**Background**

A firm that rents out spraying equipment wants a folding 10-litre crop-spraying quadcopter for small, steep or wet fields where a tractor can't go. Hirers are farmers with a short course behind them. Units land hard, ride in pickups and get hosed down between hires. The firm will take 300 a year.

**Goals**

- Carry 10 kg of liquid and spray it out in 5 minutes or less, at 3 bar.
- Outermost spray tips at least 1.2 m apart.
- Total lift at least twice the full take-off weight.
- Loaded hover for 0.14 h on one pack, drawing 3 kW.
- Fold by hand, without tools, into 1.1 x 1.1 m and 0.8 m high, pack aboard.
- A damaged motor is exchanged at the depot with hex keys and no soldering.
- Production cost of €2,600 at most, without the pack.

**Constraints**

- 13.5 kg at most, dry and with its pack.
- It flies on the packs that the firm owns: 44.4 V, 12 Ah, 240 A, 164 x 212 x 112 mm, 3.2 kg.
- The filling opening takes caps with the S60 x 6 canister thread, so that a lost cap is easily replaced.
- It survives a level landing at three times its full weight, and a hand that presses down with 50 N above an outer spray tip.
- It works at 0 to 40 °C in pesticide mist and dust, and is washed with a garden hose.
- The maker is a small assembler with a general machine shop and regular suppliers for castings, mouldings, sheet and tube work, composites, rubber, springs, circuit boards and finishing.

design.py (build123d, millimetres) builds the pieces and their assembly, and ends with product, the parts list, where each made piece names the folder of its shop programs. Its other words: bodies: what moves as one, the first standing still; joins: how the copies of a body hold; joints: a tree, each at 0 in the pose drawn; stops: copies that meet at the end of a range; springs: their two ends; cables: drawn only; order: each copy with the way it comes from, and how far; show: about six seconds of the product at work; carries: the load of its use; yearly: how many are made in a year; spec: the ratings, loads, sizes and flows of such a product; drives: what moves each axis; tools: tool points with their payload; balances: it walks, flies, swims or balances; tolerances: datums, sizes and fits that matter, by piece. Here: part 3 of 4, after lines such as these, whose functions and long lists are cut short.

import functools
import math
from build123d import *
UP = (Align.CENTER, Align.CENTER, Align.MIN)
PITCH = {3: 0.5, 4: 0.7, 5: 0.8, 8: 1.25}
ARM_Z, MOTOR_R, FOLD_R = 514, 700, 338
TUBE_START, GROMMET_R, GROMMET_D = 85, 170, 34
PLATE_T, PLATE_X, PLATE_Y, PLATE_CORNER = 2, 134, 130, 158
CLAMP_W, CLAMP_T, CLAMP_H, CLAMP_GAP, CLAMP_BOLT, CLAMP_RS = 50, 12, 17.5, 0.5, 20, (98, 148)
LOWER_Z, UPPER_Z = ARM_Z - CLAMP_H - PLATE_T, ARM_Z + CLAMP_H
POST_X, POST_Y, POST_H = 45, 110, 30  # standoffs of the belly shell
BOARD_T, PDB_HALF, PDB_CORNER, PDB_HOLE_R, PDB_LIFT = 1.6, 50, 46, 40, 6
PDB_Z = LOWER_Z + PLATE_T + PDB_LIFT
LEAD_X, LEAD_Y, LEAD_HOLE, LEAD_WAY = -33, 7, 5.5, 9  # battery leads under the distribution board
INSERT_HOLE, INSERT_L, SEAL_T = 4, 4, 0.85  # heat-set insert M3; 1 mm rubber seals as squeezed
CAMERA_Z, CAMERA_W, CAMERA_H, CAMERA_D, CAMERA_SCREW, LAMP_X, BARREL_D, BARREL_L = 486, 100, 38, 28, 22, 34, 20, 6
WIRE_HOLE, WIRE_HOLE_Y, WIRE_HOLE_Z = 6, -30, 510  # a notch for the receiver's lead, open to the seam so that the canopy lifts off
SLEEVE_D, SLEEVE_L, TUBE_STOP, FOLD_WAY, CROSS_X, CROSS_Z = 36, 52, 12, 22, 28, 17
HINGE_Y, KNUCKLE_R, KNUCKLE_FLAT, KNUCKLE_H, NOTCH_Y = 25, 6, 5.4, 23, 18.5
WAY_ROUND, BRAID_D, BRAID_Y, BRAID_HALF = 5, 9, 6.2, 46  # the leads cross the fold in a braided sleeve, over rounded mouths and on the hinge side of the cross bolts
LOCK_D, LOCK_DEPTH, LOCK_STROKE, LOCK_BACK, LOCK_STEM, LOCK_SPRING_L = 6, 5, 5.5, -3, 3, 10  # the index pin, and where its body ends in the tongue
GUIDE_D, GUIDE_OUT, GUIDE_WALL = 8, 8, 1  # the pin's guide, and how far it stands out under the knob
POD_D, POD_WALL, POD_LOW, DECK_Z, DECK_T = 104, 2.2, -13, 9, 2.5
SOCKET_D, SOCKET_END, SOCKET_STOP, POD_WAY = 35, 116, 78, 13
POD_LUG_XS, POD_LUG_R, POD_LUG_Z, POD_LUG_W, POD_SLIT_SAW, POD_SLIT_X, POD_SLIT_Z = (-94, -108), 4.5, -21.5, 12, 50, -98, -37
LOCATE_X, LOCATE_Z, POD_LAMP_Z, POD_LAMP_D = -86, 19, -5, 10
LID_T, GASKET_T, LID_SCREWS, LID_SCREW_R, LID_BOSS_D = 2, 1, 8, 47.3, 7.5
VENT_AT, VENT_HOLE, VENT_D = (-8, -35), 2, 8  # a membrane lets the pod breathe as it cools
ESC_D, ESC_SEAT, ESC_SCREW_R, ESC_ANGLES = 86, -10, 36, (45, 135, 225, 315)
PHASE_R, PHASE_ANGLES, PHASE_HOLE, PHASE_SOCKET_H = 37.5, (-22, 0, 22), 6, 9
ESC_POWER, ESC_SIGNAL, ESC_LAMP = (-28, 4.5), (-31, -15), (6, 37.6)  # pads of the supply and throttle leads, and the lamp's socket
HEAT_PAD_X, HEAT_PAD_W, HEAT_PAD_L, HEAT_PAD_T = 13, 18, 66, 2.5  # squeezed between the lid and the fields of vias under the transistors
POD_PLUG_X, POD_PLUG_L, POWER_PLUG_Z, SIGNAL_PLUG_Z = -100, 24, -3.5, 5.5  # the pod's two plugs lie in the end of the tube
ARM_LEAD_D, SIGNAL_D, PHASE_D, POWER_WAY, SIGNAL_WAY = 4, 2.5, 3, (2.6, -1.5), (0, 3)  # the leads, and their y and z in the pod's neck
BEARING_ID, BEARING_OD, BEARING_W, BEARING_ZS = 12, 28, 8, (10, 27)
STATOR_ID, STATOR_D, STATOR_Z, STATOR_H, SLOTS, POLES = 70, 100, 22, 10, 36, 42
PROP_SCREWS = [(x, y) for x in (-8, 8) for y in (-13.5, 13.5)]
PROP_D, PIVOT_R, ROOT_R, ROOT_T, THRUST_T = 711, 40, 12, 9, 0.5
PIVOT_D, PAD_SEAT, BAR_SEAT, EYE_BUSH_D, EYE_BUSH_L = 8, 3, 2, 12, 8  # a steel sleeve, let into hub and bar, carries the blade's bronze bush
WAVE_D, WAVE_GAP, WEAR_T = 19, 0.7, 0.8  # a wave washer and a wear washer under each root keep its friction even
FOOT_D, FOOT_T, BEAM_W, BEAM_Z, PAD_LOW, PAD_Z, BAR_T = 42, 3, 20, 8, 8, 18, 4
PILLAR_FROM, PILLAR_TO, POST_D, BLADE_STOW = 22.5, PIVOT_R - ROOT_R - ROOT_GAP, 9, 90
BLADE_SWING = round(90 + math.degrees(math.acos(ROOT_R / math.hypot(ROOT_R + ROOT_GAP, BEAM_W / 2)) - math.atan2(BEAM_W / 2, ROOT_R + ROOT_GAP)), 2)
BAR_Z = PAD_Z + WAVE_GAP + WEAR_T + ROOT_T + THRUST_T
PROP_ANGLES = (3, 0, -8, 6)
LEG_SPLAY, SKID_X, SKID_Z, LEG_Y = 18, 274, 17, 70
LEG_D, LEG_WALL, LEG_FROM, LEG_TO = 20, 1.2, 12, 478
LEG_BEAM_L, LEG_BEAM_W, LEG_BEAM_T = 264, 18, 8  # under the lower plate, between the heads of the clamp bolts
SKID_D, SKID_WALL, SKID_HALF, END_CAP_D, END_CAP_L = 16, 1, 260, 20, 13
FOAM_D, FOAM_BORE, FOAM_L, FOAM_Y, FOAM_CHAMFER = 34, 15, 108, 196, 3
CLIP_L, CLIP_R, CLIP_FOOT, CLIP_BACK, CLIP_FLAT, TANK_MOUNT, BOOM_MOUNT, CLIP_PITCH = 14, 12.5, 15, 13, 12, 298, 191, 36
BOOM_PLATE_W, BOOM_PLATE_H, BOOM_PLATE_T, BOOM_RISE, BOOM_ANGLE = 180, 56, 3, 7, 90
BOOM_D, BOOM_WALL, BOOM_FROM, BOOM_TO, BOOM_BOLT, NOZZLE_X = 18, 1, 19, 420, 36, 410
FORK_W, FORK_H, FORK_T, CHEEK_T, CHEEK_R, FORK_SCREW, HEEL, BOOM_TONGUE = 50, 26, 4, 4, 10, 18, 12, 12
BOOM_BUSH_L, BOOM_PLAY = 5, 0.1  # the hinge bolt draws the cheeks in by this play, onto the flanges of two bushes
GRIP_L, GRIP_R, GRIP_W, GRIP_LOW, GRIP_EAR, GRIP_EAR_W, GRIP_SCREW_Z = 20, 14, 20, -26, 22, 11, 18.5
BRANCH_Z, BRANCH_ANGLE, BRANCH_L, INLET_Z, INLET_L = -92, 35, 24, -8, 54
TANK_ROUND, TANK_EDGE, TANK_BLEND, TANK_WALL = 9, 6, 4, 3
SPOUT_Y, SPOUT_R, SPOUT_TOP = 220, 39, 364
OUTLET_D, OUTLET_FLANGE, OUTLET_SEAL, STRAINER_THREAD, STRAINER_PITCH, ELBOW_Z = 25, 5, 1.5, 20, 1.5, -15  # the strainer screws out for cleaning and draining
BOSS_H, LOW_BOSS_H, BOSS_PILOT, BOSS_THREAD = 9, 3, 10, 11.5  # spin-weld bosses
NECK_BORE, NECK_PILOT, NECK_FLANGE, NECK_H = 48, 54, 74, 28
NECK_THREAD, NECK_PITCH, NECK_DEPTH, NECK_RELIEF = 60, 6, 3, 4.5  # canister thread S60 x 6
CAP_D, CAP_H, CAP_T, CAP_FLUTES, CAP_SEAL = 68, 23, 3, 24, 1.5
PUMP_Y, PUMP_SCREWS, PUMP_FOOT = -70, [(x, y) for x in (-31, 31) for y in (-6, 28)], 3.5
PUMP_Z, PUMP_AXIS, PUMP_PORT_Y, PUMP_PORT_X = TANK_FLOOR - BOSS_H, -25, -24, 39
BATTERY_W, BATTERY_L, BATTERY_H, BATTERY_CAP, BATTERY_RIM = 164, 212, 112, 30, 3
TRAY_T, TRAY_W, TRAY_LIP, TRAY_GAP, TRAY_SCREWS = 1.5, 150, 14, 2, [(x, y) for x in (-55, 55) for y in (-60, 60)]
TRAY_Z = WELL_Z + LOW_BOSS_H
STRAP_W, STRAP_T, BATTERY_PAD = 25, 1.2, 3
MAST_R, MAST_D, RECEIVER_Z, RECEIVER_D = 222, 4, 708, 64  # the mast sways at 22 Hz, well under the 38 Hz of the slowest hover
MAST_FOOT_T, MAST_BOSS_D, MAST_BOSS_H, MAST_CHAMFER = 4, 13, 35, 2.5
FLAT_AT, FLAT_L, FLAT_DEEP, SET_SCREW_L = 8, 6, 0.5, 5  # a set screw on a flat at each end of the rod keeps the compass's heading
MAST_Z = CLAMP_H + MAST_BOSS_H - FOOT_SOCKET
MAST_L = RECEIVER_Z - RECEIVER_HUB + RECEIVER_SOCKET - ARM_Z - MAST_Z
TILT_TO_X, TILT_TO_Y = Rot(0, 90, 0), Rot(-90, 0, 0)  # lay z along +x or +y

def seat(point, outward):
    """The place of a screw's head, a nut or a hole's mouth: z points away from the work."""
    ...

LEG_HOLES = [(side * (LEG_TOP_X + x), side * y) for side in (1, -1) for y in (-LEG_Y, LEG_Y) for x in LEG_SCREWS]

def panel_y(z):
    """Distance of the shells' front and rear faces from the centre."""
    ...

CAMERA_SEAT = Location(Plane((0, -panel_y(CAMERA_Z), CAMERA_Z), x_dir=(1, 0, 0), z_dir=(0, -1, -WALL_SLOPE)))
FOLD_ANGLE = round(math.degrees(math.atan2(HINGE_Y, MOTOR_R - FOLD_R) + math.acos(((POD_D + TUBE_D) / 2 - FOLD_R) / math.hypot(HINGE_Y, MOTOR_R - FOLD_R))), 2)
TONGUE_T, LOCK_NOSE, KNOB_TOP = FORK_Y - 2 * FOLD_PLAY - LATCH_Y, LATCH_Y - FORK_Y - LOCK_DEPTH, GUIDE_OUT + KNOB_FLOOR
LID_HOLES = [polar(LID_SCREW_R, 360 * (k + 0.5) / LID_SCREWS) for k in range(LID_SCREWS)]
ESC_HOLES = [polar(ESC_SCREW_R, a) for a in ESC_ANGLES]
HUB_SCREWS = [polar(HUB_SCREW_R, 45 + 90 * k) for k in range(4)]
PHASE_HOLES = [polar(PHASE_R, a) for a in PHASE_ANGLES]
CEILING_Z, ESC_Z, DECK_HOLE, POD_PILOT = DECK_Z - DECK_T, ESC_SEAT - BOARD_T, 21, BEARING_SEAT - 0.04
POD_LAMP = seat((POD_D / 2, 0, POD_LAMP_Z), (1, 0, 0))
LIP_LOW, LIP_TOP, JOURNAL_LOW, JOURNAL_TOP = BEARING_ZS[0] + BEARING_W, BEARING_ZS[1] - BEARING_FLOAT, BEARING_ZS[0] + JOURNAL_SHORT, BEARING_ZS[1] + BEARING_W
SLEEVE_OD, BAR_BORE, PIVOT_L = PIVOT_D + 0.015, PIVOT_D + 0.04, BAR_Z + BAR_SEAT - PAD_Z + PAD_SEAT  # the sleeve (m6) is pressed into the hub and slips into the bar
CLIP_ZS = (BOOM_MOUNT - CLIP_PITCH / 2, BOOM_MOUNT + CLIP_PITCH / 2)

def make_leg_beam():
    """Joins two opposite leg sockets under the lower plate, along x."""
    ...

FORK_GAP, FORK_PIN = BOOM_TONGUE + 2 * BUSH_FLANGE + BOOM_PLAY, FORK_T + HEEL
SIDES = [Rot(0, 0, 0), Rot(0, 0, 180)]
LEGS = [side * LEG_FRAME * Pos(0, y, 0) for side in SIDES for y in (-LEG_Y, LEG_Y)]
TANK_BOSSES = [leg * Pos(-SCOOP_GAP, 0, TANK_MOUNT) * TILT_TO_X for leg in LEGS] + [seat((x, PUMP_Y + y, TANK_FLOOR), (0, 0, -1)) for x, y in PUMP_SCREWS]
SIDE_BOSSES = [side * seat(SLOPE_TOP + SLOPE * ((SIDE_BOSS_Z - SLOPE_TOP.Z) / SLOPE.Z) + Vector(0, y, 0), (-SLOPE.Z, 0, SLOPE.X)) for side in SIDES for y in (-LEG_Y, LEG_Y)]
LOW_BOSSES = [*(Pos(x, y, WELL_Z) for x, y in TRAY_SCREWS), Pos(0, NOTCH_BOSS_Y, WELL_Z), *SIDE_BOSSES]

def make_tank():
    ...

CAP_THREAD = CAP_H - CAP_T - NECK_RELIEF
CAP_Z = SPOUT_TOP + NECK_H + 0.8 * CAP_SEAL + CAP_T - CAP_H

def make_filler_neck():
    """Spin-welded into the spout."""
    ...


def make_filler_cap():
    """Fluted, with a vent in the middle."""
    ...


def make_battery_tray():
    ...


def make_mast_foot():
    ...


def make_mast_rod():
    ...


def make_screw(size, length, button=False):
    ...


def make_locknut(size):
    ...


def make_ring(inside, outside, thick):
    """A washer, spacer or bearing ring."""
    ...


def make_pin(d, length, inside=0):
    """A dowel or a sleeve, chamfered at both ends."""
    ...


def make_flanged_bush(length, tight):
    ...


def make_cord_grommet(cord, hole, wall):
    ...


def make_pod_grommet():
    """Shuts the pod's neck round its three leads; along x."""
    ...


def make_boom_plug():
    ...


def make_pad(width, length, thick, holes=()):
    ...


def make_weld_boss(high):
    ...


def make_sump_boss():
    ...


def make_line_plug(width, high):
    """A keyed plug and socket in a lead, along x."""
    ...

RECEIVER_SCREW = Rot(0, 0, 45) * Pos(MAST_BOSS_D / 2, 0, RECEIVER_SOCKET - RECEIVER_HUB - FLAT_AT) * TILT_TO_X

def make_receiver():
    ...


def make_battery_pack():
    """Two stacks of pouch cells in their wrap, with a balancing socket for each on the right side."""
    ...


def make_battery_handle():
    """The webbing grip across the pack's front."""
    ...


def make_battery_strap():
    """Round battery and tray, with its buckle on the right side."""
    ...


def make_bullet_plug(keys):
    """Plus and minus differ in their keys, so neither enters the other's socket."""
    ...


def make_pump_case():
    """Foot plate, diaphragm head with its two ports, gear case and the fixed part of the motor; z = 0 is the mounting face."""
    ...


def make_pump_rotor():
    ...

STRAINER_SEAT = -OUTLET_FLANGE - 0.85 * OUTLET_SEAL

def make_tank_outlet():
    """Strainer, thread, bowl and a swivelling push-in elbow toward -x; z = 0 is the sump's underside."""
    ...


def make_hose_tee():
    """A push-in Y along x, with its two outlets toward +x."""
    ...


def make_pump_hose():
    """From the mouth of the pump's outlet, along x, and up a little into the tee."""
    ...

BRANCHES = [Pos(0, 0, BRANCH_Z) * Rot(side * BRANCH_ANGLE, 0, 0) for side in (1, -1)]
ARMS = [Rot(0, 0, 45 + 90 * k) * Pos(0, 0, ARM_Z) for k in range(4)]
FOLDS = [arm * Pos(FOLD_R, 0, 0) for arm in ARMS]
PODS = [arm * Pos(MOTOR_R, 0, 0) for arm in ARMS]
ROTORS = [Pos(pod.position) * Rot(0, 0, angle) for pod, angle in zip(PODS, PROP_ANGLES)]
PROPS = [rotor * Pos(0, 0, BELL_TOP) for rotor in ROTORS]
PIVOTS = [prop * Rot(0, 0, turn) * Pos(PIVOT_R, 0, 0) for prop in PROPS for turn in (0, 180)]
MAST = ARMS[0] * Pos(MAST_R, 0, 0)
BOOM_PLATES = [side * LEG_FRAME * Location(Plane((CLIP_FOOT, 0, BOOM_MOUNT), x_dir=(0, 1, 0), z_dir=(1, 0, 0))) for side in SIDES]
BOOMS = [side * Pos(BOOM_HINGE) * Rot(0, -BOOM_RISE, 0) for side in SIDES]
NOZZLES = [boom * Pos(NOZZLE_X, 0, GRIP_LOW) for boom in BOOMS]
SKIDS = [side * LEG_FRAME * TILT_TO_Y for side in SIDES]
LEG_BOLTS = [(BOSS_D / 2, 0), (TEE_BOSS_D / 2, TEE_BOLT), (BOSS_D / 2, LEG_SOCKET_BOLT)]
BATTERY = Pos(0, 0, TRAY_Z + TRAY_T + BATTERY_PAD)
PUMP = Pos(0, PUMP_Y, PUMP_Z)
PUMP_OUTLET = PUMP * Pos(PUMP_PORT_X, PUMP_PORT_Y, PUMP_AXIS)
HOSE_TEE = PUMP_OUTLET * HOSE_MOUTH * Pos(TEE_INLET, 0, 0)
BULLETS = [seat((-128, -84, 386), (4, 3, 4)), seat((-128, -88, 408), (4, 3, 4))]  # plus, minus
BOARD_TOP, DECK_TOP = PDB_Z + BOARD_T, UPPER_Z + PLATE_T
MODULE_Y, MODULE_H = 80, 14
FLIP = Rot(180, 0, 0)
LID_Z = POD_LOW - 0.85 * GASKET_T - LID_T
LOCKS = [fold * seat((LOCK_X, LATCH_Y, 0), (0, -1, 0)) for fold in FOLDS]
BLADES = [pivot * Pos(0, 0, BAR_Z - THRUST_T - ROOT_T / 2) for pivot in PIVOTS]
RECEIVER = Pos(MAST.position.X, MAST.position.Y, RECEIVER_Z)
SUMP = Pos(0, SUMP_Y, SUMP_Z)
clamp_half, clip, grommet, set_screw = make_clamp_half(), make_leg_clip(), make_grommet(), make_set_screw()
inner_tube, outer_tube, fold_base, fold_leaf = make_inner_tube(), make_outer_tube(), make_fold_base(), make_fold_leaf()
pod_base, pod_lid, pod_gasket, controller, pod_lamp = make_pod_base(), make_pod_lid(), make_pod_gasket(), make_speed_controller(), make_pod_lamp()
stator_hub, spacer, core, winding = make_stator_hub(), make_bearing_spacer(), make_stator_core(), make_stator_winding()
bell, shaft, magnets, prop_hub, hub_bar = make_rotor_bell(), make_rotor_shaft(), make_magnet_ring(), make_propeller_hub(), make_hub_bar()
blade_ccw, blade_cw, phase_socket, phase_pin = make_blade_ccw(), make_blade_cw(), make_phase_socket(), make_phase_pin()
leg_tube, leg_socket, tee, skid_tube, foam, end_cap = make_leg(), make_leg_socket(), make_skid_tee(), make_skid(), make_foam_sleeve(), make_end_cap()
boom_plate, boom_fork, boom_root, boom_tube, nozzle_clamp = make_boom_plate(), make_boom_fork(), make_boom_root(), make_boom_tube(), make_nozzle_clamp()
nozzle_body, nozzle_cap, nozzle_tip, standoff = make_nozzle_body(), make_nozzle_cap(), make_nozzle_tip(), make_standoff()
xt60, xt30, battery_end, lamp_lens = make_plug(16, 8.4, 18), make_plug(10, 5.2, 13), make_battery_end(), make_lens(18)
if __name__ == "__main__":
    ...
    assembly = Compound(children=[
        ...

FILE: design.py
        *[fold * Pos(way * CROSS_X, 0, CROSS_Z) * make_screw(3, 40) for fold in FOLDS for way in (-1, 1)],  # Cross bolt
        *[fold * Pos(way * CROSS_X, 0, -SLEEVE_D / 2) * FLIP * make_locknut(3) for fold in FOLDS for way in (-1, 1)],  # Cross nut
        *[fold * Pos(TUBE_STOP, 0, 0) * TILT_TO_X * outer_tube for fold in FOLDS],  # Outer tube
        *[pod * pod_base for pod in PODS],  # Pod base
        *[pod * seat((x, POD_LUG_W / 2, POD_LUG_Z), (0, 1, 0)) * make_screw(3, 12) for pod in PODS for x in POD_LUG_XS],  # Pod pinch screw
        *[pod * Pos(LOCATE_X, 0, LOCATE_Z) * make_screw(3, 6, True) for pod in PODS],  # Locating screw
        *[pod * POD_LAMP * pod_lamp for pod in PODS],  # Pod lamp
        *[pod * Pos(21 - SOCKET_STOP, 0, 0) * make_pod_grommet() for pod in PODS],  # Pod grommet
        *[pod * Pos(x, y, CEILING_Z) * make_cord_grommet(PHASE_D, PHASE_HOLE, DECK_T) for pod in PODS for x, y in PHASE_HOLES],  # Phase grommet
        *[pod * Pos(0, 0, ESC_Z) * controller for pod in PODS],  # Speed controller
        *[pod * Pos(x, y, ESC_SEAT) * phase_socket for pod in PODS for x, y in PHASE_HOLES],  # Phase socket
        *[pod * Pos(x, y, ESC_SEAT) * phase_pin for pod in PODS for x, y in PHASE_HOLES],  # Phase pin
        *[pod * Pos(POD_PLUG_X, 0, POWER_PLUG_Z) * make_line_plug(16, 8.4) for pod in PODS],  # Pod plug
        *[pod * Pos(POD_PLUG_X, 0, SIGNAL_PLUG_Z) * make_line_plug(7, 6) for pod in PODS],  # Throttle plug
        *[pod * Pos(x, y, ESC_Z) * FLIP * make_screw(3, 6, True) for pod in PODS for x, y in ESC_HOLES],  # Controller screw
        *[pod * Pos(0, 0, LID_Z + LID_T) * pod_gasket for pod in PODS],  # Pod gasket
        *[pod * Pos(HEAT_PAD_X, 0, (ESC_Z + LID_Z + LID_T - HEAT_PAD_T) / 2) * make_pad(HEAT_PAD_W, HEAT_PAD_L, HEAT_PAD_T) for pod in PODS],  # Thermal pad
        *[pod * Pos(0, 0, LID_Z) * pod_lid for pod in PODS],  # Pod lid
        *[pod * Pos(*VENT_AT, LID_Z + LID_T) * Cylinder(VENT_D / 2, 0.3, align=UP) for pod in PODS],  # Vent patch
        *[pod * Pos(x, y, LID_Z) * FLIP * make_screw(3, 8, True) for pod in PODS for x, y in LID_HOLES],  # Lid screw
        *[pod * stator_hub for pod in PODS],  # Stator hub
        *[pod * Pos(x, y, CEILING_Z) * FLIP * make_screw(4, 10, True) for pod in PODS for x, y in HUB_SCREWS],  # Motor screw
        *[pod * core for pod in PODS],  # Stator core
        *[pod * winding for pod in PODS],  # Stator winding
        *[pod * Pos(0, 0, z) * make_ring(18, BEARING_OD, BEARING_W) for pod in PODS for z in BEARING_ZS],  # Bearing outer ring
        *[pod * Pos(0, 0, z) * make_ring(BEARING_ID, 17.1, BEARING_W) for pod in PODS for z in BEARING_ZS],  # Bearing inner ring
        *[rotor * Pos(0, 0, LIP_LOW) * spacer for rotor in ROTORS],  # Bearing spacer
        *[rotor * shaft for rotor in ROTORS],  # Rotor shaft
        *[rotor * Pos(0, 0, BEARING_ZS[0] - 1.2) * make_ring(5.3, 15, 1.2) for rotor in ROTORS],  # Shaft washer
        *[rotor * Pos(0, 0, BEARING_ZS[0] - 1.2) * FLIP * make_screw(5, 10, True) for rotor in ROTORS],  # Shaft screw
        *[rotor * bell for rotor in ROTORS],  # Rotor bell
        *[rotor * magnets for rotor in ROTORS],  # Magnet ring
        *[prop * prop_hub for prop in PROPS],  # Propeller hub
        *[prop * Pos(x, y, FOOT_T) * make_screw(3, 10) for prop in PROPS for x, y in PROP_SCREWS],  # Hub screw
        *[prop * Pos(0, 0, BAR_Z) * hub_bar for prop in PROPS],  # Hub bar
        *[prop * Pos(0, 0, BAR_Z + BAR_T) * make_screw(4, 12, True) for prop in PROPS],  # Bar screw
        *[pivot * Pos(0, 0, BAR_Z + BAR_T) * make_screw(5, 25) for pivot in PIVOTS],  # Blade screw
        *[pivot * Pos(0, 0, PAD_Z - PAD_SEAT) * make_pin(SLEEVE_OD, PIVOT_L, 5.3) for pivot in PIVOTS],  # Pivot sleeve
        *[pivot * Pos(0, 0, PAD_Z) * make_ring(PIVOT_D + 0.4, WAVE_D, WAVE_GAP) for pivot in PIVOTS],  # Wave washer
        *[pivot * Pos(0, 0, PAD_Z + WAVE_GAP) * make_ring(PIVOT_D + 0.2, BEAM_W, WEAR_T) for pivot in PIVOTS],  # Wear washer
        *[pivot * Pos(0, 0, BAR_Z - THRUST_T) * make_ring(PIVOT_D + 0.2, BEAM_W, THRUST_T) for pivot in PIVOTS],  # Thrust washer
        *[place * Pos(0, 0, -EYE_BUSH_L / 2) * make_ring(PIVOT_D + 0.05, EYE_BUSH_D, EYE_BUSH_L) for place in BLADES],  # Blade bush
        *[place * blade_ccw for place in BLADES[0:2] + BLADES[4:6]],  # Blade CCW
        *[place * blade_cw for place in BLADES[2:4] + BLADES[6:8]],  # Blade CW
        *[Pos(0, y, LOWER_Z - LEG_BEAM_T) * make_leg_beam() for y in (-LEG_Y, LEG_Y)],  # Leg beam
        *[leg * leg_socket for leg in LEGS],  # Leg socket
        *[Pos(x, y, LOWER_Z + PLATE_T) * make_screw(4, 16, True) for x, y in LEG_HOLES],  # Socket screw
        *[leg * Pos(0, 0, LEG_FROM) * leg_tube for leg in LEGS],  # Leg
        *[leg * tee for leg in LEGS],  # Skid tee
        *[leg * Pos(x, 0, z) * TILT_TO_X * make_screw(3, 30, True) for x, z in LEG_BOLTS for leg in LEGS],  # Leg bolt
        *[leg * seat((-x, 0, z), (-1, 0, 0)) * make_locknut(3) for x, z in LEG_BOLTS for leg in LEGS],  # Leg nut
        *[skid * Pos(0, 0, -SKID_HALF) * skid_tube for skid in SKIDS],  # Skid
        *[skid * Pos(0, 0, y - FOAM_L / 2) * foam for skid in SKIDS for y in (-FOAM_Y, 0, FOAM_Y)],  # Foam sleeve
        *[skid * turn * Pos(0, 0, SKID_HALF + 3 - END_CAP_L) * end_cap for skid in SKIDS for turn in (FLIP, Pos())],  # End cap
        *[leg * Pos(0, 0, z) * turn * clip for z, turn in ((CLIP_ZS[0], Pos()), (CLIP_ZS[1], Pos()), (TANK_MOUNT, Rot(0, 0, 180))) for leg in LEGS],  # Leg clip
        *[plate * boom_plate for plate in BOOM_PLATES],  # Boom plate
        *[leg * Pos(CLIP_FOOT + BOOM_PLATE_T, 0, z) * TILT_TO_X * make_screw(5, 40, True) for leg in LEGS for z in CLIP_ZS],  # Clip bolt
        *[leg * seat((-CLIP_BACK, 0, z), (-1, 0, 0)) * make_locknut(5) for leg in LEGS for z in CLIP_ZS],  # Clip nut
        *[plate * Pos(0, 0, BOOM_PLATE_T) * boom_fork for plate in BOOM_PLATES],  # Boom fork

        *[plate * Pos(x, 0, BOOM_PLATE_T + FORK_T) * make_screw(4, 14, True) for plate in BOOM_PLATES for x in (-FORK_SCREW, FORK_SCREW)],  # Fork screw
        *[plate * Pos(x, 0, 0) * FLIP * make_locknut(4) for plate in BOOM_PLATES for x in (-FORK_SCREW, FORK_SCREW)],  # Fork nut
        *[boom * TILT_TO_Y * Pos(0, 0, FORK_GAP / 2 + CHEEK_T) * make_screw(5, 30) for boom in BOOMS],  # Boom hinge bolt
        *[boom * TILT_TO_Y * FLIP * Pos(0, 0, FORK_GAP / 2 + CHEEK_T) * make_locknut(5) for boom in BOOMS],  # Boom hinge nut
        *[boom * TILT_TO_Y * turn * Pos(0, 0, BOOM_TONGUE / 2) * make_flanged_bush(BOOM_BUSH_L, 0.06) for boom in BOOMS for turn in (Pos(), FLIP)],  # Boom bush
        *[boom * boom_root for boom in BOOMS],  # Boom root
        *[boom * Pos(BOOM_FROM, 0, 0) * TILT_TO_X * boom_tube for boom in BOOMS],  # Boom tube
        *[boom * Pos(BOOM_BOLT, 0, BOOM_D / 2) * make_screw(3, 25) for boom in BOOMS],  # Boom bolt
        *[boom * Pos(BOOM_BOLT, 0, -BOOM_D / 2) * FLIP * make_locknut(3) for boom in BOOMS],  # Boom nut
        *[boom * Pos(BOOM_TO, 0, 0) * TILT_TO_X * make_boom_plug() for boom in BOOMS],  # Boom plug
        *[boom * Pos(NOZZLE_X, 0, 0) * nozzle_clamp for boom in BOOMS],  # Nozzle clamp
        *[boom * seat((NOZZLE_X, GRIP_EAR_W / 2, GRIP_SCREW_Z), (0, 1, 0)) * make_screw(3, 16) for boom in BOOMS],  # Nozzle clamp screw
        *[boom * seat((NOZZLE_X, -GRIP_EAR_W / 2, GRIP_SCREW_Z), (0, -1, 0)) * make_locknut(3) for boom in BOOMS],  # Nozzle clamp nut
        *[nozzle * nozzle_body for nozzle in NOZZLES],  # Nozzle body
        *[nozzle * branch * Pos(0, 0, -BRANCH_L) * nozzle_cap for nozzle in NOZZLES for branch in BRANCHES],  # Nozzle cap
        *[nozzle * branch * Pos(0, 0, -BRANCH_L) * nozzle_tip for nozzle in NOZZLES for branch in BRANCHES],  # Nozzle tip
        make_tank(),  # Tank-1
        *[place * make_weld_boss(BOSS_H) for place in TANK_BOSSES],  # Tank boss
        *[place * make_weld_boss(LOW_BOSS_H) for place in LOW_BOSSES],  # Low boss
        *[place * Pos(0, 0, LOW_BOSS_H) * make_screw(5, 10, True) for place in SIDE_BOSSES],  # Blanking screw
        *[leg * Pos(CLIP_BACK, 0, TANK_MOUNT) * TILT_TO_X * make_screw(5, 35) for leg in LEGS],  # Tank bolt
        Pos(0, SPOUT_Y, SPOUT_TOP) * make_filler_neck(),  # Filler neck-1
        Pos(0, SPOUT_Y, CAP_Z) * make_filler_cap(),  # Filler cap-1
        Pos(0, SPOUT_Y, CAP_Z + CAP_H - CAP_T - CAP_SEAL) * make_ring(NECK_BORE, NECK_THREAD + 1, CAP_SEAL),  # Cap seal-1
        SUMP * make_sump_boss(),  # Sump boss-1
        SUMP * Pos(0, 0, STRAINER_SEAT) * make_ring(STRAINER_THREAD, 28, OUTLET_SEAL),  # Outlet seal-1
        SUMP * make_tank_outlet(),  # Tank outlet-1
        PUMP * make_pump_case(),  # Pump-1
        PUMP * Pos(0, 0, PUMP_AXIS) * TILT_TO_Y * make_pump_rotor(),  # Pump rotor-1
        *[PUMP * Pos(x, y, -PUMP_FOOT) * FLIP * make_screw(5, 12, True) for x, y in PUMP_SCREWS],  # Pump screw
        PUMP_OUTLET * make_pump_hose(),  # Pump hose-1
        HOSE_TEE * make_hose_tee(),  # Hose tee-1
        Pos(0, 0, TRAY_Z) * make_battery_tray(),  # Battery tray-1
        *[Pos(x, y, TRAY_Z + TRAY_T) * make_screw(5, 10, True) for x, y in TRAY_SCREWS],  # Tray screw
        *[BATTERY * side * Pos(0, BATTERY_L / 2 - 15, -BATTERY_PAD) * make_pad(TRAY_W - 6, 24, BATTERY_PAD) for side in SIDES],  # Battery pad
        BATTERY * make_battery_pack(),  # Battery-1
        *[BATTERY * side * battery_end for side in SIDES],  # Battery guard
        BATTERY * make_battery_handle(),  # Battery handle-1
        BATTERY * make_battery_strap(),  # Battery strap-1
        BULLETS[0] * make_bullet_plug(1),  # Plus plug-1
        BULLETS[1] * make_bullet_plug(2),  # Minus plug-1
        MAST * Pos(0, 0, CLAMP_H) * make_mast_foot(),  # Mast foot-1
        *[MAST * Pos(0, y, CLAMP_H + MAST_FOOT_T) * make_screw(4, 45) for y in (-CLAMP_BOLT, CLAMP_BOLT)],  # Mast bolt
        *[MAST * Pos(0, y, -CLAMP_H) * FLIP * make_locknut(4) for y in (-CLAMP_BOLT, CLAMP_BOLT)],  # Mast nut
        MAST * Pos(0, 0, MAST_Z) * make_mast_rod(),  # Mast rod-1
        *[MAST * Pos(MAST_D / 2 - FLAT_DEEP + SET_SCREW_L, 0, MAST_Z + z) * TILT_TO_X * set_screw for z in (FLAT_AT, MAST_L - FLAT_AT)],  # Mast set screw
        RECEIVER * make_receiver(),  # Satellite receiver-1
    ])


# ================================================================ Product

FOUR, TWO = range(4), range(2)
ABOVE, BELOW = [0, 0, 1], [0, 0, -1]
ROTOR_NAMES = ("rear left", "rear right", "front right", "front left")
SIDE_NAMES = ("left", "right")
SPIN = (1, -1, 1, -1)


def copies(name, count, first=1):
    return [f"{name}-{first + i}" for i in range(count)]


def of(k, **per_unit):
    """The copies that belong to arm, leg or side k: of(1, Lid_screw=8)."""
    return [copy for name, count in per_unit.items() for copy in copies(name.replace("_", " "), count, k * count + 1)]


def fold_half(k, half):
    return f"{'Rear' if k < 2 else 'Front'} fold {half}-{k % 2 + 1}"


def blade(n):
    return f"Blade {'CCW' if SPIN[n // 2] > 0 else 'CW'}-{n // 4 * 2 + n % 2 + 1}"


def blade_joint(n):
    return f"{ROTOR_NAMES[n // 2]} blade {n % 2 + 1}"


def at(place, x=0.0, y=0.0, z=0.0):
    return [round(v, 3) for v in (place * Pos(x, y, z)).position]


def way(place, x, y, z):
    return [round(v, 6) for v in (place * Pos(x, y, z)).position - place.position]


def put(names, source=ABOVE, travel=80):
    return {"put": [names] if isinstance(names, str) else names, "from": source, "travel": travel}


def made(folder, material, finish, **more):
    return {"folder": folder, "material": material, "finish": finish, **more}


def bought(name, material, finish, grams, **more):
    return {"bought": name, "material": material, "finish": finish, "grams": grams, **more}


def fastener(name, finish="blackened steel"):
    return {"bought": name, "material": "stainless steel 304", "finish": finish}


def thread(d, start, end, male=False, pitch=None):
    return {"male": male, "d": d, "pitch": pitch or PITCH[d], "from": list(start), "to": list(end)}


def cable(d, finish, *runs):
    """Each run is a body, a frame and points in it; the cable passes each point heading from the one before to the one after."""
    points = [(body, (place * Pos(*p)).position) for body, place, *ps in runs for p in ps]
    through = []
    for k, (body, p) in enumerate(points):
        before, after = p - points[max(k - 1, 0)][1], points[min(k + 1, len(points) - 1)][1] - p
        heading = before.normalized() * after.length + after.normalized() * before.length if before.length and after.length else before + after
        through.append([body, [round(v, 2) for v in p], [round(v, 4) for v in heading.normalized()]])
    return {"d": d, "finish": finish, "through": through}


ALUMINIUM, STRONG_ALUMINIUM, STEEL = "aluminium 6061-T6", "aluminium 7075-T6", "stainless steel"
PIN_STEEL = "stainless steel 420"  # bar that is delivered quenched and tempered to a yield of 600 MPa
BLACK, GREY, ORANGE = "#1b1c1e anodised", "#2e3033 anodised", "#e2401f anodised"
MOTOR = "frameless outrunner motor 100 x 10, 36 slots, 42 poles, 120 rpm/V, 44.4 V 2200 W"
PACK = "lithium polymer battery 12S 12000 mAh 20C 44.4 V with protection and thermistor"
CAMERA = "video camera with two LED night lamps 44.4 V 8 W"
PUMP_UNIT = "diaphragm pump with brushless motor 44.4 V 60 W, 5 L/min, 3.5 bar, IP67"
PHASE_PLUG = "4 mm bullet connector, board socket and lead pin, 70 A"
NOZZLE = "twin spray nozzle with anti-drip valve and 110-015 flat fan tips"

pieces = {
    "Lower plate": made("lower_plate", ALUMINIUM, GREY),
    "Upper plate": made("upper_plate", ALUMINIUM, GREY),
    "Clamp half": made("clamp_half", ALUMINIUM, BLACK),
    "Distribution board": made("distribution_board", "FR4", "green"),
    "Canopy": made("canopy", "ASA", "white plastic"),
    "Belly shell": made("belly_shell", "ASA", "white plastic"),
    "Canopy tab": made("canopy_tab", "ASA", "white plastic"),
    "Inner tube": made("inner_tube", ALUMINIUM, GREY),
    "Outer tube": made("outer_tube", ALUMINIUM, GREY),
    "Rear fold base": made("fold_base", STRONG_ALUMINIUM, ORANGE),
    "Front fold base": made("fold_base", STRONG_ALUMINIUM, BLACK),
    "Rear fold leaf": made("fold_leaf", STRONG_ALUMINIUM, ORANGE),
    "Front fold leaf": made("fold_leaf", STRONG_ALUMINIUM, BLACK),
    "Fold pin": made("fold_pin", PIN_STEEL, STEEL),
    "Lock pin": made("lock_pin", PIN_STEEL, STEEL, threads=[thread(LOCK_STEM, (0, 0, KNOB_TOP), (0, 0, GUIDE_OUT), True)]),
    "Lock guide": made("lock_guide", "phosphor bronze", "bronze"),
    "Lock knob": made("lock_knob", "stainless steel 303", STEEL, threads=[thread(LOCK_STEM, (0, 0, KNOB_TOP), (0, 0, GUIDE_OUT))]),
    "Lock spring": made("lock_spring", "stainless steel 304", STEEL),
    "Pod base": made("pod_base", "aluminium A356", "#1b1c1e paint"),
    "Pod lid": made("pod_lid", "aluminium 5052-H32", BLACK),
    "Pod gasket": made("pod_gasket", "rubber EPDM", "black rubber"),
    "Speed controller": made("speed_controller", "FR4", "green"),
    "Stator hub": made("stator_hub", ALUMINIUM, "aluminium"),
    "Bearing spacer": made("bearing_spacer", ALUMINIUM, "aluminium"),
    "Rotor shaft": made("rotor_shaft", "stainless steel 420", STEEL),
    "Rotor bell": made("rotor_bell", ALUMINIUM, BLACK),
    "Propeller hub": made("propeller_hub", ALUMINIUM, BLACK),
    "Hub bar": made("hub_bar", ALUMINIUM, BLACK),
    "Blade CCW": made("blade_ccw", "PA6-GF30", "#3a3e44 plastic"),
    "Blade CW": made("blade_cw", "PA6-GF30", "#3a3e44 plastic"),
    "Leg beam": made("leg_beam", STRONG_ALUMINIUM, GREY),
    "Leg socket": made("leg_socket", ALUMINIUM, BLACK),
    "Leg": made("leg", ALUMINIUM, BLACK),
    "Skid tee": made("skid_tee", ALUMINIUM, BLACK),
    "Skid": made("skid", ALUMINIUM, "aluminium"),
    "Foam sleeve": made("foam_sleeve", "foam", "black rubber"),
    "Leg clip": made("leg_clip", "aluminium 6063-T6", BLACK),
    "Boom plate": made("boom_plate", ALUMINIUM, GREY),
    "Boom fork": made("boom_fork", ALUMINIUM, BLACK),
    "Boom root": made("boom_root", ALUMINIUM, BLACK),
    "Boom tube": made("boom_tube", ALUMINIUM, GREY),
    "Nozzle clamp": made("nozzle_clamp", ALUMINIUM, BLACK),
    "Tank": made("tank", "HDPE", "#ebe7d2 plastic"),
    "Filler neck": made("filler_neck", "HDPE", "#ebe7d2 plastic", threads=[thread(NECK_THREAD, (0, 0, NECK_H), (0, 0, 4 + NECK_RELIEF), True, NECK_PITCH)]),
    "Filler cap": made("filler_cap", "HDPE", "white plastic", threads=[thread(NECK_THREAD, (0, 0, 0), (0, 0, CAP_THREAD), False, NECK_PITCH)]),
    "Battery tray": made("battery_tray", "aluminium 5052-H32", "aluminium"),
    "Mast foot": made("mast_foot", ALUMINIUM, BLACK),
    "Mast rod": made("mast_rod", STRONG_ALUMINIUM, "aluminium"),
    "Stator core": bought(MOTOR, "electrical steel M270-35A", "steel", 168),
    "Stator winding": bought(MOTOR, "copper", "copper", 100),
    "Magnet ring": bought(MOTOR, "steel", "steel", 86),
    "Bearing outer ring": {"bought": "BEARING 6001"},
    "Bearing inner ring": {"bought": "BEARING 6001"},
    "Pod lamp": bought("sealed LED indicator 10 mm, green, 12 V 0.3 W", "PC", "#35d07a plastic", 2),
    "Arm plug": bought("XT60 right-angle socket with plug, 60 A", "PA6", "#e8b820 plastic", 8),
    "Small plug": bought("XT30 right-angle socket with plug, 15 A", "PA6", "#e8b820 plastic", 3),
    "Arm fuse": bought("surface-mount fuse 60 A, 75 V DC", "FR4", "white plastic", 1.5),
    "Pod plug": bought("XT60 plug and socket in line, 60 A", "PA6", "#e8b820 plastic", 7),
    "Throttle plug": bought("keyed two-pole plug and socket in line, 3 A", "PA6", "white plastic", 1),
    "Phase socket": bought(PHASE_PLUG, "brass C360", "gold", 0.9),
    "Phase pin": bought(PHASE_PLUG, "brass C360", "gold", 1.2),
    "Plus plug": bought("8 mm anti-spark bullet connector pair in a housing with one key, 250 A", "PA6", "#c8232c plastic", 30),
    "Minus plug": bought("8 mm bullet connector pair in a housing with two keys, 250 A", "PA6", "black plastic", 28),
    "Flight controller": bought("flight controller with gyros, accelerometers and barometer, 5 V 3 W", "ABS", "dark grey plastic", 60),
    "Power module": bought("power module 44.4 V to 5 V 3 A with voltage sensing", "ABS", "dark grey plastic", 40),
    "Radio": bought("radio and video link 2.4 GHz, 5 V 2 W", "ABS", "black plastic", 28),
    "Satellite receiver": bought("satellite receiver with compass, 5 V 0.5 W", "ABS", "white plastic", 40, threads=[thread(3, at(RECEIVER_SCREW), at(RECEIVER_SCREW, z=(MAST_D - MAST_BOSS_D) / 2))]),
    "Camera": bought(CAMERA, "ABS", "black plastic", 62, threads=[thread(3, (x, 0, SEAL_T), (x, 0, 8)) for x in (-CAMERA_SCREW, CAMERA_SCREW)]),
    "Camera lens": bought(CAMERA, "glass", "#10141c plastic", 1),
    "Night lamp": bought(CAMERA, "PC", "#f2e6c4 plastic", 1),
    "Battery": bought(PACK, "PVC", "#22262b plastic", 3010),
    "Battery guard": bought(PACK, "ABS", "#e4e2e6 plastic", 90),
    "Battery handle": bought(PACK, "fabric", "#8f8a80 plastic", 10),
    "Battery strap": bought("hook-and-loop strap 25 x 650 with buckle", "fabric", "black rubber", 18),
    "Pump": bought(PUMP_UNIT, "PA6-GF30", "black plastic", 330),
    "Pump rotor": bought(PUMP_UNIT, ALUMINIUM, BLACK, 60),
    "Tank outlet": bought("screw-in tank outlet M20 x 1.5 with strainer and swivelling 8 mm push-in elbow", "PP", "black plastic", 18,
                          threads=[thread(STRAINER_THREAD, (0, 0, STRAINER_SEAT), (0, 0, TANK_WALL - 1), True, STRAINER_PITCH)]),
    "Sump boss": bought("spin-weld fitting M20 x 1.5", "HDPE", "#ebe7d2 plastic", 3, threads=[thread(STRAINER_THREAD, (0, 0, -OUTLET_FLANGE), (0, 0, TANK_WALL), False, STRAINER_PITCH)]),
    "Outlet seal": bought("flat seal 20 x 28 x 1.5", "rubber EPDM", "black rubber", 0.5),
    **{name: bought(f"spin-weld boss {high} high with blind M5 insert", "HDPE", "#ebe7d2 plastic", 3, threads=[thread(5, (0, 0, high), (0, 0, high - BOSS_THREAD))]) for name, high in (("Tank boss", BOSS_H), ("Low boss", LOW_BOSS_H))},
    "Cap seal": bought("flat seal 48 x 61 x 1.5", "rubber EPDM", "black rubber", 2),
    "Pump hose": bought("polyurethane hose 6 x 4, 10 bar", "TPE", "#e9dfcf plastic", 1),
    "Hose tee": bought("push-in Y fitting 6 mm", "acetal (POM)", "black plastic", 9),
    "Nozzle body": bought(NOZZLE, "acetal (POM)", "black plastic", 52, threads=[thread(8, (0, 0, 0), (0, 0, 8), True)]),
    "Nozzle cap": bought(NOZZLE, "acetal (POM)", "#17a673 plastic", 6),
    "Nozzle tip": bought(NOZZLE, "acetal (POM)", "#d9d24a plastic", 1),
    "Grommet": bought("grommet 30 x 34", "rubber EPDM", "black rubber", 5),
    "Lead grommet": bought("cord grip grommet 6 x 9", "rubber EPDM", "black rubber", 0.4),
    "Pod grommet": bought("three-hole cable seal insert for a 13 mm bore, for 2 x 4 and 1 x 2.5", "rubber EPDM", "black rubber", 0.8),
    "Phase grommet": bought("grommet 3 x 6", "silicone", "black rubber", 0.2),
    "Thermal pad": bought("soft thermal gap pad 18 x 66 x 2.5, 5 W/mK", "silicone", "grey plastic", 9),
    "Vent patch": bought("self-adhesive vent membrane on a nylon backing, 8 mm, IP67", "PA6", "white plastic", 0.02),
    "Wave washer": bought("single-wave spring washer 8.4 x 19, strip 0.4, free height 1.45, 60 N at 0.7", "spring steel", STEEL, 0.7),
    "Disc spring": bought("two nested disc springs 4.2 x 10 x 0.6, free height 1.45, 900 N at 1.3", "stainless spring steel 301", STEEL, 0.6),
    "Camera seal": bought("flat seal 56 x 20 x 1", "rubber EPDM", "black rubber", 1),
    "Sealing washer": bought("rubber washer 3.2 x 7 x 1", "rubber EPDM", "black rubber", 0.1),
    "Battery pad": bought("self-adhesive rubber strip 24 x 3", "rubber EPDM", "black rubber", 9),
    "Boom plug": bought("tube plug 18 x 1", "TPE", "black rubber", 1.2),
    "End cap": bought("tube end cap 16 mm", "rubber EPDM", "black rubber", 2),
    "Fold bush": bought("flanged plain bush 5 x 7 x 8", "phosphor bronze", "bronze", 1.7),
    "Boom bush": bought("flanged plain bush 5 x 7 x 6", "PA6", "white plastic", 0.2),
    "Blade bush": bought("plain bush 8 x 12 x 8", "phosphor bronze", "bronze", 4.3),
    "Pivot sleeve": bought("ground dowel sleeve 5.3 x 8 m6 x 16", "stainless steel 420", STEEL, 3.5),
    "Thrust washer": bought("thrust washer 8.2 x 20 x 0.5", "acetal (POM)", "black plastic", 0.2),
    "Wear washer": bought("thrust washer 8.2 x 20 x 0.8", "acetal (POM)", "black plastic", 0.3),
    "Canopy insert": bought("knurled heat-set insert M3 x 4", "brass C360", "brass", 0.2, threads=[thread(3, (0, 0, 0), (0, 0, INSERT_L))]),
    "Board spacer": bought("spacer 3.2 x 6 x 6", "PA6", "black plastic", 0.2),
    "Standoff": bought("hexagon standoff M3 x 30, female both ends", ALUMINIUM, "aluminium", 1.6, threads=[thread(3, (0, 0, 0), (0, 0, 10)), thread(3, (0, 0, POST_H), (0, 0, POST_H - 10))]),
    "Shaft washer": bought("ISO 7093 washer M5", "stainless steel 304", STEEL, 1.5),
    "Blade screw": {"bought": "ISO4762 M5x25", "material": "alloy steel 42CrMo4", "finish": "blackened steel"},
    **{name: fastener(size) for size, names in {
        "ISO4762 M3x10": ["Hub screw"], "ISO4762 M3x12": ["Fold pinch screw", "Pod pinch screw"], "ISO4762 M3x16": ["Board screw"], "ISO4762 M3x25": ["Boom bolt"], "ISO4762 M3x40": ["Cross bolt"],
        "ISO4762 M4x45": ["Clamp bolt", "Mast bolt"], "ISO7380 M3x6": ["Controller screw"], "ISO7380 M3x8": ["Canopy screw", "Standoff screw", "Camera screw", "Lid screw"], "ISO7380 M3x30": ["Leg bolt"],
        "ISO7380 M4x10": ["Motor screw"], "ISO7380 M4x14": ["Fork screw"], "ISO7380 M4x16": ["Socket screw"], "ISO7380 M5x10": ["Shaft screw", "Tray screw", "Blanking screw"], "ISO7380 M5x12": ["Pump screw"], "ISO7380 M5x40": ["Clip bolt"],
        "ISO10511 M3": ["Board nut", "Cross nut", "Leg nut", "Boom nut", "Nozzle clamp nut"], "ISO10511 M4": ["Clamp nut", "Mast nut", "Fold pin nut", "Fork nut"], "ISO7040 M5": ["Clip nut"]}.items() for name in names},
    **{name: fastener(size, STEEL) for name, size in {"Bar screw": "ISO7380 M4x12", "Locating screw": "ISO7380 M3x6", "Tank bolt": "ISO4762 M5x35", "Boom hinge bolt": "ISO4762 M5x30", "Boom hinge nut": "ISO7040 M5",
                                                      "Nozzle clamp screw": "ISO4762 M3x16", "Arm dowel": "ISO2338 3x6", "Mast set screw": "ISO4026 M3x5"}.items()},
}

bodies, joints, stops, drives, springs = {"frame": ["Lower plate-1"]}, [], [], [], []
joins = [["Canopy tab-1", "Canopy-1", "glue"], ["Filler neck-1", "Tank-1", "weld"], ["Sump boss-1", "Tank-1", "weld"],
         ["Canopy insert-1", "Canopy tab-1", "press"],  # melted in
         ["Battery strap-1", "Battery-1", "tie"], ["Battery strap-1", "Battery tray-1", "tie"],  # drawn tight through its buckle and closed by hook and loop
         ["Pump hose-1", "Pump-1", "clamp"], ["Pump hose-1", "Hose tee-1", "clamp"],  # the collets of the push-in fittings
         *[[name, "Tank-1", "weld"] for name in copies("Tank boss", len(TANK_BOSSES)) + copies("Low boss", len(LOW_BOSSES))],  # spin welds
         *[[name, "Upper plate-1", "glue"] for name in ("Flight controller-1", "Power module-1", "Radio-1")],  # double-sided foam tape
         *[[name, "Lower plate-1", "press"] for name in copies("Lead grommet", 2)], *[[name, "Battery tray-1", "glue"] for name in copies("Battery pad", 2)],
         *[[name, "Distribution board-1", "solder"] for name in copies("Arm fuse", 4) + copies("Arm plug", 4) + copies("Small plug", 3)],  # of the plugs, only the sockets are soldered; each is drawn with its plug in it
         *[[name, f"Skid-{k + 1}", "press"] for k in TWO for name in of(k, Foam_sleeve=3, End_cap=2)]]
STOW_ANGLE = 38

for k, name in enumerate(ROTOR_NAMES):
    n, base, leaf = k + 1, fold_half(k, "base"), fold_half(k, "leaf")
    bodies[f"{name} arm"] = [leaf, *of(2 * k + 1, Fold_pinch_screw=2, Cross_bolt=1, Cross_nut=1),
                             *of(k, Fold_bush=2, Lock_guide=1, Lock_spring=1, Outer_tube=1, Pod_base=1, Pod_pinch_screw=2, Locating_screw=1, Pod_lamp=1, Pod_grommet=1, Pod_plug=1, Throttle_plug=1,
                                 Phase_grommet=3, Phase_pin=3, Phase_socket=3, Speed_controller=1, Controller_screw=4, Thermal_pad=1, Pod_gasket=1, Pod_lid=1, Vent_patch=1, Lid_screw=LID_SCREWS,
                                 Stator_hub=1, Motor_screw=4, Stator_core=1, Stator_winding=1, Bearing_outer_ring=2)]
    bodies[f"{name} lock"] = of(k, Lock_pin=1, Lock_knob=1)
    bodies[f"{name} rotor"] = of(k, Rotor_shaft=1, Bearing_inner_ring=2, Bearing_spacer=1, Shaft_washer=1, Shaft_screw=1, Rotor_bell=1, Magnet_ring=1, Propeller_hub=1, Hub_screw=4, Hub_bar=1, Bar_screw=1,
                                 Blade_screw=2, Pivot_sleeve=2, Wave_washer=2, Wear_washer=2, Thrust_washer=2)
    # For folding, the hub bar stands 38 deg off square to the arm and both blades lie back at 38 deg to it, outward to pass the raised booms.
    stowed = {f"{name} rotor": 135 + 90 * k + STOW_ANGLE - PROP_ANGLES[k], blade_joint(2 * k): BLADE_STOW, blade_joint(2 * k + 1): -BLADE_STOW}
    joints += [
        # The index pin holds the arm open, and snaps in only when it is fully so; folded, the hinge's friction holds it at rest, and a strap round the pods on the road.
        {"name": f"{name} fold", "type": "hinge", "on": "frame", "moves": f"{name} arm", "at": at(FOLDS[k], 0, HINGE_Y), "axis": ABOVE, "range": [0, FOLD_ANGLE],
         "after": {f"{name} lock": LOCK_STROKE, **stowed}, "holds_by": [f"Lock pin-{n}", base]},
        {"name": f"{name} lock", "type": "slide", "on": f"{name} arm", "moves": f"{name} lock", "at": at(LOCKS[k]), "axis": way(LOCKS[k], 0, 0, 1), "range": [0, LOCK_STROKE]},
        {"name": f"{name} rotor", "type": "hinge", "on": f"{name} arm", "moves": f"{name} rotor", "at": at(PODS[k], z=STATOR_Z), "axis": ABOVE}]
    stops += [{"joint": f"{name} fold", "at": 0, "between": [leaf, base]}, {"joint": f"{name} fold", "at": FOLD_ANGLE, "between": [f"Pod base-{n}", f"Inner tube-{n % 4 + 1}"]},
              {"joint": f"{name} lock", "at": 0, "between": [f"Lock knob-{n}", f"Lock guide-{n}"]}, {"joint": f"{name} lock", "at": LOCK_STROKE, "between": [f"Lock pin-{n}", f"Lock guide-{n}"]}]
    springs += [{"copy": f"Lock spring-{n}", "from": [f"{name} lock", at(LOCKS[k], z=LOCK_BACK)], "to": [f"{name} arm", at(LOCKS[k], z=LOCK_BACK + LOCK_SPRING_L)]}]
    # 0.08 N m an ampere: 43 A rated and 63 A peak in the phases. Loaded hover takes 2 N m at 3,000 rpm, the full 140 N of thrust 4.7 N m at 4,600.
    drives += [{"joint": f"{name} rotor", "by": [f"Stator core-{n}", f"Magnet ring-{n}"], "rated": 3.4, "peak": 5, "speed": 28800}]
    joins += [[f"Stator core-{n}", f"Stator hub-{n}", "glue"], [f"Magnet ring-{n}", f"Rotor bell-{n}", "glue"], [f"Pod lamp-{n}", f"Pod base-{n}", "glue"],
              *[[grommet, f"Pod base-{n}", "press"] for grommet in of(k, Pod_grommet=1, Phase_grommet=3)], [f"Thermal pad-{n}", f"Speed controller-{n}", "glue"], [f"Vent patch-{n}", f"Pod lid-{n}", "glue"],  # both are self-adhesive
              *[[socket, f"Speed controller-{n}", "solder"] for socket in of(k, Phase_socket=3)],
              [f"Grommet-{n}", f"Inner tube-{n}", "press"], [f"Arm dowel-{n}", f"Clamp half-{2 * n - 1}", "press"],
              [base, f"Inner tube-{n}", "clamp"], [leaf, f"Outer tube-{n}", "clamp"], [f"Pod base-{n}", f"Outer tube-{n}", "clamp"],
              *[[half, f"Inner tube-{n}", "clamp"] for half in of(k, Clamp_half=2) + copies("Clamp half", 2, 10 + 2 * k)],
              *[[bush, leaf, "press"] for bush in of(k, Fold_bush=2, Lock_guide=1)],
              [f"Bearing outer ring-{2 * n - 1}", f"Stator hub-{n}", "press"], [f"Bearing outer ring-{2 * n}", f"Stator hub-{n}", "glue"]]
    for b in (2 * k, 2 * k + 1):
        bodies[blade_joint(b)] = [blade(b), f"Blade bush-{b + 1}"]
        joins += [[f"Blade bush-{b + 1}", blade(b), "glue"], [f"Pivot sleeve-{b + 1}", f"Propeller hub-{n}", "press"]]
        joints += [{"name": blade_joint(b), "type": "hinge", "on": f"{name} rotor", "moves": blade_joint(b), "at": at(PIVOTS[b], z=PAD_Z), "axis": ABOVE, "range": [-BLADE_SWING, BLADE_SWING],
                    "holds_by": [f"Wear washer-{b + 1}", blade(b)]}]
        stops += [{"joint": blade_joint(b), "at": angle, "between": [blade(b), f"Propeller hub-{n}"]} for angle in (-BLADE_SWING, BLADE_SWING)]
joins += [[f"Clamp half-{n}", "Inner tube-1", "clamp"] for n in (9, 18)]

for k, name in enumerate(SIDE_NAMES):
    bodies[f"{name} boom"] = of(k, Boom_root=1, Boom_bush=2, Boom_tube=1, Boom_plug=1, Boom_bolt=1, Boom_nut=1, Nozzle_clamp=1, Nozzle_clamp_screw=1, Nozzle_clamp_nut=1, Nozzle_body=1, Nozzle_cap=2, Nozzle_tip=2)
    joints += [{"name": f"{name} boom", "type": "hinge", "on": "frame", "moves": f"{name} boom", "at": at(BOOMS[k]), "axis": way(BOOMS[k], 0, -1, 0), "range": [0, BOOM_ANGLE],
                "holds_by": [f"Boom bush-{2 * k + 1}", f"Boom fork-{k + 1}"]}]
    stops += [{"joint": f"{name} boom", "at": angle, "between": [f"Boom root-{k + 1}", f"Boom fork-{k + 1}"]} for angle in (0, BOOM_ANGLE)]
    joins += [[f"Nozzle clamp-{k + 1}", f"Boom tube-{k + 1}", "clamp"], [f"Boom plug-{k + 1}", f"Boom tube-{k + 1}", "press"], *[[bush, f"Boom root-{k + 1}", "press"] for bush in of(k, Boom_bush=2)]]

bodies |= {"pump rotor": ["Pump rotor-1"], "filler cap": ["Filler cap-1", "Cap seal-1"]}
joints += [{"name": "pump", "type": "hinge", "on": "frame", "moves": "pump rotor", "at": at(PUMP, 0, 55, PUMP_AXIS), "axis": [0, 1, 0]},
           {"name": "filler cap", "type": "screw", "on": "frame", "moves": "filler cap", "at": [0, SPOUT_Y, CAP_Z], "axis": ABOVE, "pitch": NECK_PITCH, "range": [0, 1260], "comes_out": True}]
drives += [{"joint": "pump", "by": ["Pump-1", "Pump rotor-1"], "rated": 0.13, "peak": 0.3, "speed": 21000}]
joins += [["Cap seal-1", "Filler cap-1", "press"],
          ["Battery handle-1", "Battery guard-1", "glue"]]  # the pack is sold with its handle fixed on

# Screws in tapped metal holes, and the lock knobs, are set with thread locker. Four hub screws carry each rotor's torque, so both senses of rotation use right-hand threads.
# The bolts through the leg clips work in shear and are drawn to 0.9 N m only; the stator hubs are bedded in sealant.

# Supply rails
#   44.4 V, 70 A in loaded hover, 150 A at rated torque and 225 A for ten seconds: battery (240 A) - 8 AWG leads - keyed anti-spark plugs (250 A) - distribution board.
#     Pulling the plus plug cuts every drive; disarming from the transmitter stops them.
#   44.4 V, 17 A in hover and 56 A peak an arm: 60 A fuse on the distribution board - XT60 - 12 AWG pair in the tubes - XT60 at the pod - speed controller - three 4 mm bullets - 14 AWG phases - stator.
#     The controller holds the phases to 63 A by its shunts, cuts off at 74 A within the pulse, and backs off when its thermistor passes 100 C. The phases also give the rotor's position; there is no brake.
#   44.4 V, each behind a 3 A fuse and an XT30: pump with its own controller (1.4 A), camera and night lamps (0.2 A), power module (0.3 A).
#   5 V, 3 A: power module - flight controller - radio and satellite receiver.   12 V and 3.3 V are made on each speed controller for its gate driver, processor and lamp.
# Signals: flight controller to each speed controller (throttle pair in the tubes) and to the pump (pulse width), camera to radio (video), radio and satellite receiver to flight controller.
WORLD, RED, DARK, HOSE = Pos(), "#d8282c plastic", "black rubber", "#e9dfcf plastic"
PLUG_Z, MODULE_Z = BOARD_TOP + 4.2 - ARM_Z, DECK_TOP + MODULE_H / 2
PUMP_LEAD = [(-45, 84, 478), (-92, 58, 473), (-128, 46, 446), (-160, 46, 365), (-173, 44, 305), (-168, 38, 255), (-126, 18, 192), (-72, -14, 140)]
WAVE, WAVE_H = 32, 8.5  # the leads lie in waves in both tubes, which gives them the 36 mm that a folded arm takes
INNER_WAVES = [(TUBE_START + 11 + WAVE * i, -WAVE_H * (-1) ** i) for i in range(6)]
OUTER_WAVES = [(FOLD_R + BRAID_HALF + 4 + WAVE * (i + 1), WAVE_H * (-1) ** i) for i in range(5)]
NECK_XS = (19 - SOCKET_STOP, 29 - SOCKET_STOP)
PLUG_IN, PLUG_OUT = POD_PLUG_X - POD_PLUG_L / 2, POD_PLUG_X + POD_PLUG_L / 2


def fold_run(k, y, z):
    """Across the fold, at y and z from the middle of the braided sleeve."""
    return [(body, FOLDS[k], *[(x, BRAID_Y + y, z) for x in xs]) for body, xs in (("frame", (-BRAID_HALF, -CROSS_X)), (f"{ROTOR_NAMES[k]} arm", (CROSS_X, BRAID_HALF)))]


def arm_run(k, y, in_braid):
    """Through both tubes at y."""
    inner, outer = ([(x, y, z) for x, z in waves] for waves in (INNER_WAVES, OUTER_WAVES))
    return ("frame", ARMS[k], *inner), *fold_run(k, *in_braid), (f"{ROTOR_NAMES[k]} arm", ARMS[k], *outer)


cables = []
for k, name in enumerate(ROTOR_NAMES):
    arm, hand = f"{name} arm", (-1, 1)[k % 2]
    for y, finish, in_braid in ((1, RED, (2, -0.7)), (-1, DARK, (-2, -0.7))):
        cables += [cable(ARM_LEAD_D, finish, ("frame", ARMS[k], (PDB_CORNER + 12.6, 3.6 * y, PLUG_Z)), *arm_run(k, 4 * y, in_braid), (arm, PODS[k], *[(x, 3.6 * y, POWER_PLUG_Z) for x in (PLUG_IN - 6, PLUG_IN)])),
                   cable(ARM_LEAD_D, finish, (arm, PODS[k], (PLUG_OUT, 3.6 * y, POWER_PLUG_Z), *[(x, POWER_WAY[0] * y, POWER_WAY[1]) for x in NECK_XS],
                                              *[(ESC_POWER[0] + x, ESC_POWER[1] * y, ESC_SEAT + ARM_LEAD_D / 2) for x in (-2, 2)]))]
    cables += [cable(SIGNAL_D, "grey plastic", ("frame", ARMS[k], (28, 8.5 * hand, MODULE_Z - ARM_Z), (45, 2 * hand, 25), (62, 0, 15), (80, 0, 0)), *arm_run(k, 0, (0, 2.2)),
                     (arm, PODS[k], *[(x, 0, SIGNAL_PLUG_Z) for x in (PLUG_IN - 6, PLUG_IN)])),
               cable(SIGNAL_D, "grey plastic", (arm, PODS[k], (PLUG_OUT, 0, SIGNAL_PLUG_Z), *[(x, *SIGNAL_WAY) for x in NECK_XS], (-40, -5, 2), (-34, -12, -3), (*ESC_SIGNAL, ESC_SEAT + 1.25))),
               cable(BRAID_D, DARK, *fold_run(k, 0, 0))]
    cables += [cable(PHASE_D, DARK, (arm, PODS[k], (x, y, CEILING_Z - 1.5), (x, y, STATOR_Z - 3.6))) for x, y in PHASE_HOLES]
    cables += [cable(1.5, DARK, (arm, PODS[k], (*ESC_LAMP, ESC_SEAT + 4), (8, 35, 1), (12, 24, 2), (10, 12, 0), (20, 5, -1), (32, 7, -3), (40, 6, -4.5), (POD_D / 2 - 6, 2, POD_LAMP_Z)))]
for bullet_place, finish, y, loop in ((BULLETS[0], RED, -LEAD_Y, [(-79, -71, 378), (-92, -76, 378), (-116, -102, 376), (-148, -128, 370), (-174, -128, 356), (-170, -112, 350)]),
                                      (BULLETS[1], DARK, LEAD_Y, [(-79, -71, 360), (-91, -77, 359), (-108, -104, 354), (-130, -132, 342), (-158, -138, 350), (-162, -118, 374)])):
    cables += [cable(6, finish, ("frame", WORLD, *loop), ("frame", bullet_place, (0, 0, -30))),
               cable(6, finish, ("frame", bullet_place, (0, 0, 30), (0, 0, 36)), ("frame", WORLD, (-108, y - 32, 442), (-108, y - 8, 462), (-88, y, 470), (LEAD_X - 21, y, 469), (LEAD_X - 6, y, 475), (LEAD_X, y, 490), (LEAD_X, y, PDB_Z)))]

cables += [
    cable(3, DARK, ("frame", WORLD, (PDB_HALF + 9, 0, BOARD_TOP + 2.6), (80, 2, 511), (92, 10, 528), (82, 26, MODULE_Z), (60, 60, MODULE_Z), (40, MODULE_Y - 4, MODULE_Z), (25, MODULE_Y, MODULE_Z))),
    cable(3, DARK, ("frame", WORLD, (0, MODULE_Y - 17, MODULE_Z), (0, 21, MODULE_Z))),
    cable(3, DARK, ("frame", WORLD, (0, 19 - MODULE_Y, MODULE_Z), (0, -21, MODULE_Z))),
    cable(2.5, DARK, ("frame", WORLD, (0, -PDB_HALF - 9, BOARD_TOP + 2.6), (0, -80, 503), (-1, -102, 490), (-1.5, -124, CAMERA_Z), (-1.5, -panel_y(CAMERA_Z), CAMERA_Z))),
    cable(2, DARK, ("frame", WORLD, (1.5, -panel_y(CAMERA_Z), CAMERA_Z), (2, -124, CAMERA_Z), (12, -112, 497), (18, -111, 520), (27, -108, 536), (38, -97, MODULE_Z - 1), (36, -85, MODULE_Z - 1), (24, -MODULE_Y, MODULE_Z - 1))),
    cable(4, DARK, ("frame", WORLD, (0, PDB_HALF + 9, BOARD_TOP + 2.6), (-1, 80, 503), (-14, 95, 488), *PUMP_LEAD), ("frame", PUMP, (-22, 20, PUMP_AXIS))),
    cable(2, DARK, ("frame", WORLD, (-26, 0, MODULE_Z), (-66, 4, MODULE_Z), (-90, 12, 529), (-99, 20, 500), (-108, 32, 473), *[(x, y + 4, z) for x, y, z in PUMP_LEAD[2:]]), ("frame", PUMP, (-22, 25, PUMP_AXIS))),
    cable(3.5, DARK, ("frame", RECEIVER, (0, -35, 8), (0, -46, 1), (-6, -44, -30), (-10, -32, -75), (6, -26, -130), (4, -34, -170)),
          ("frame", ARMS[0], *[(x, WIRE_HOLE_Y, WIRE_HOLE_Z - ARM_Z) for x in (180, 160, 140)]), ("frame", WORLD, (106, 36, 516), (94, 2, 527), (70, -4, MODULE_Z), (26, 0, MODULE_Z))),
    # Liquid: strainer - pump - tee - anti-drip valves; 2.4 L/min at 3 bar. The long hoses, with slack for the raised booms, are drawn as cables
    cable(8, HOSE, ("frame", SUMP, (-32, 0, ELBOW_Z), (-42, -1, ELBOW_Z)), ("frame", WORLD, (-78, 14, 105), (-84, -50, 112)), ("frame", PUMP, (-50, PUMP_PORT_Y + 1, PUMP_AXIS), (-PUMP_PORT_X, PUMP_PORT_Y, PUMP_AXIS))),
    cable(6, HOSE, ("frame", HOSE_TEE, (13, 6, 0), (23, 6, 0), (40, 7, 0)), ("frame", WORLD, (190, -58, 120), (250, 12, 86), (330, 48, 82)), ("left boom", BOOMS[0], (160, 32, -78)), ("left boom", NOZZLES[0], (-110, 3, INLET_Z - 3), (-INLET_L, 0, INLET_Z))),
    cable(6, HOSE, ("frame", HOSE_TEE, (13, -6, 0), (23, -6, 0), (38, -7, 0)), ("frame", WORLD, (171, -143, 130), (163, -203, 130), (105, -243, 130), (-21, -208, 130), (-125, -192, 130), (-223, -153, 130), (-330, -84, 146)),
          ("right boom", BOOMS[1], (226, 26, -40)), ("right boom", NOZZLES[1], (-100, 3, INLET_Z), (-INLET_L, 0, INLET_Z)))]

order = [
    put("Lower plate-1"), put(copies("Lead grommet", 2)), put(copies("Board spacer", 4)),
    {"group": "board", "steps": [put("Distribution board-1"), put(copies("Arm fuse", 4)), put(copies("Arm plug", 4) + copies("Small plug", 3))]}, put("@board"), put(copies("Board screw", 4)), put(copies("Board nut", 4), BELOW),
    put(copies("Standoff", 4), BELOW), put(copies("Standoff screw", 4)),
    # The clamp bolts stand in the plate first and locate both halves of each clamp.
    put(copies("Clamp bolt", 16), BELOW), put(copies("Clamp half", 8)), put(copies("Arm dowel", 4)), put(copies("Inner tube", 4)), put(copies("Clamp half", 8, 10)), put("Upper plate-1"), put(copies("Clamp nut", 16)),
    *[put(f"Grommet-{k + 1}", way(ARMS[k], 1, 0, 0), 180) for k in FOUR],
    {"group": "belly", "steps": [put("Belly shell-1"), put("Camera seal-1", way(CAMERA_SEAT, 0, 0, 1)), put(["Camera-1", "Camera lens-1", *copies("Night lamp", 2)], way(CAMERA_SEAT, 0, 0, 1)), put(copies("Camera screw", 2), way(CAMERA_SEAT, 0, 0, -1), 30)]},
    put(copies("Leg beam", 2), BELOW), put("@belly", BELOW), put(copies("Standoff screw", 4, 5), BELOW),
    put(copies("Leg socket", 4), BELOW), put(copies("Socket screw", 8))]
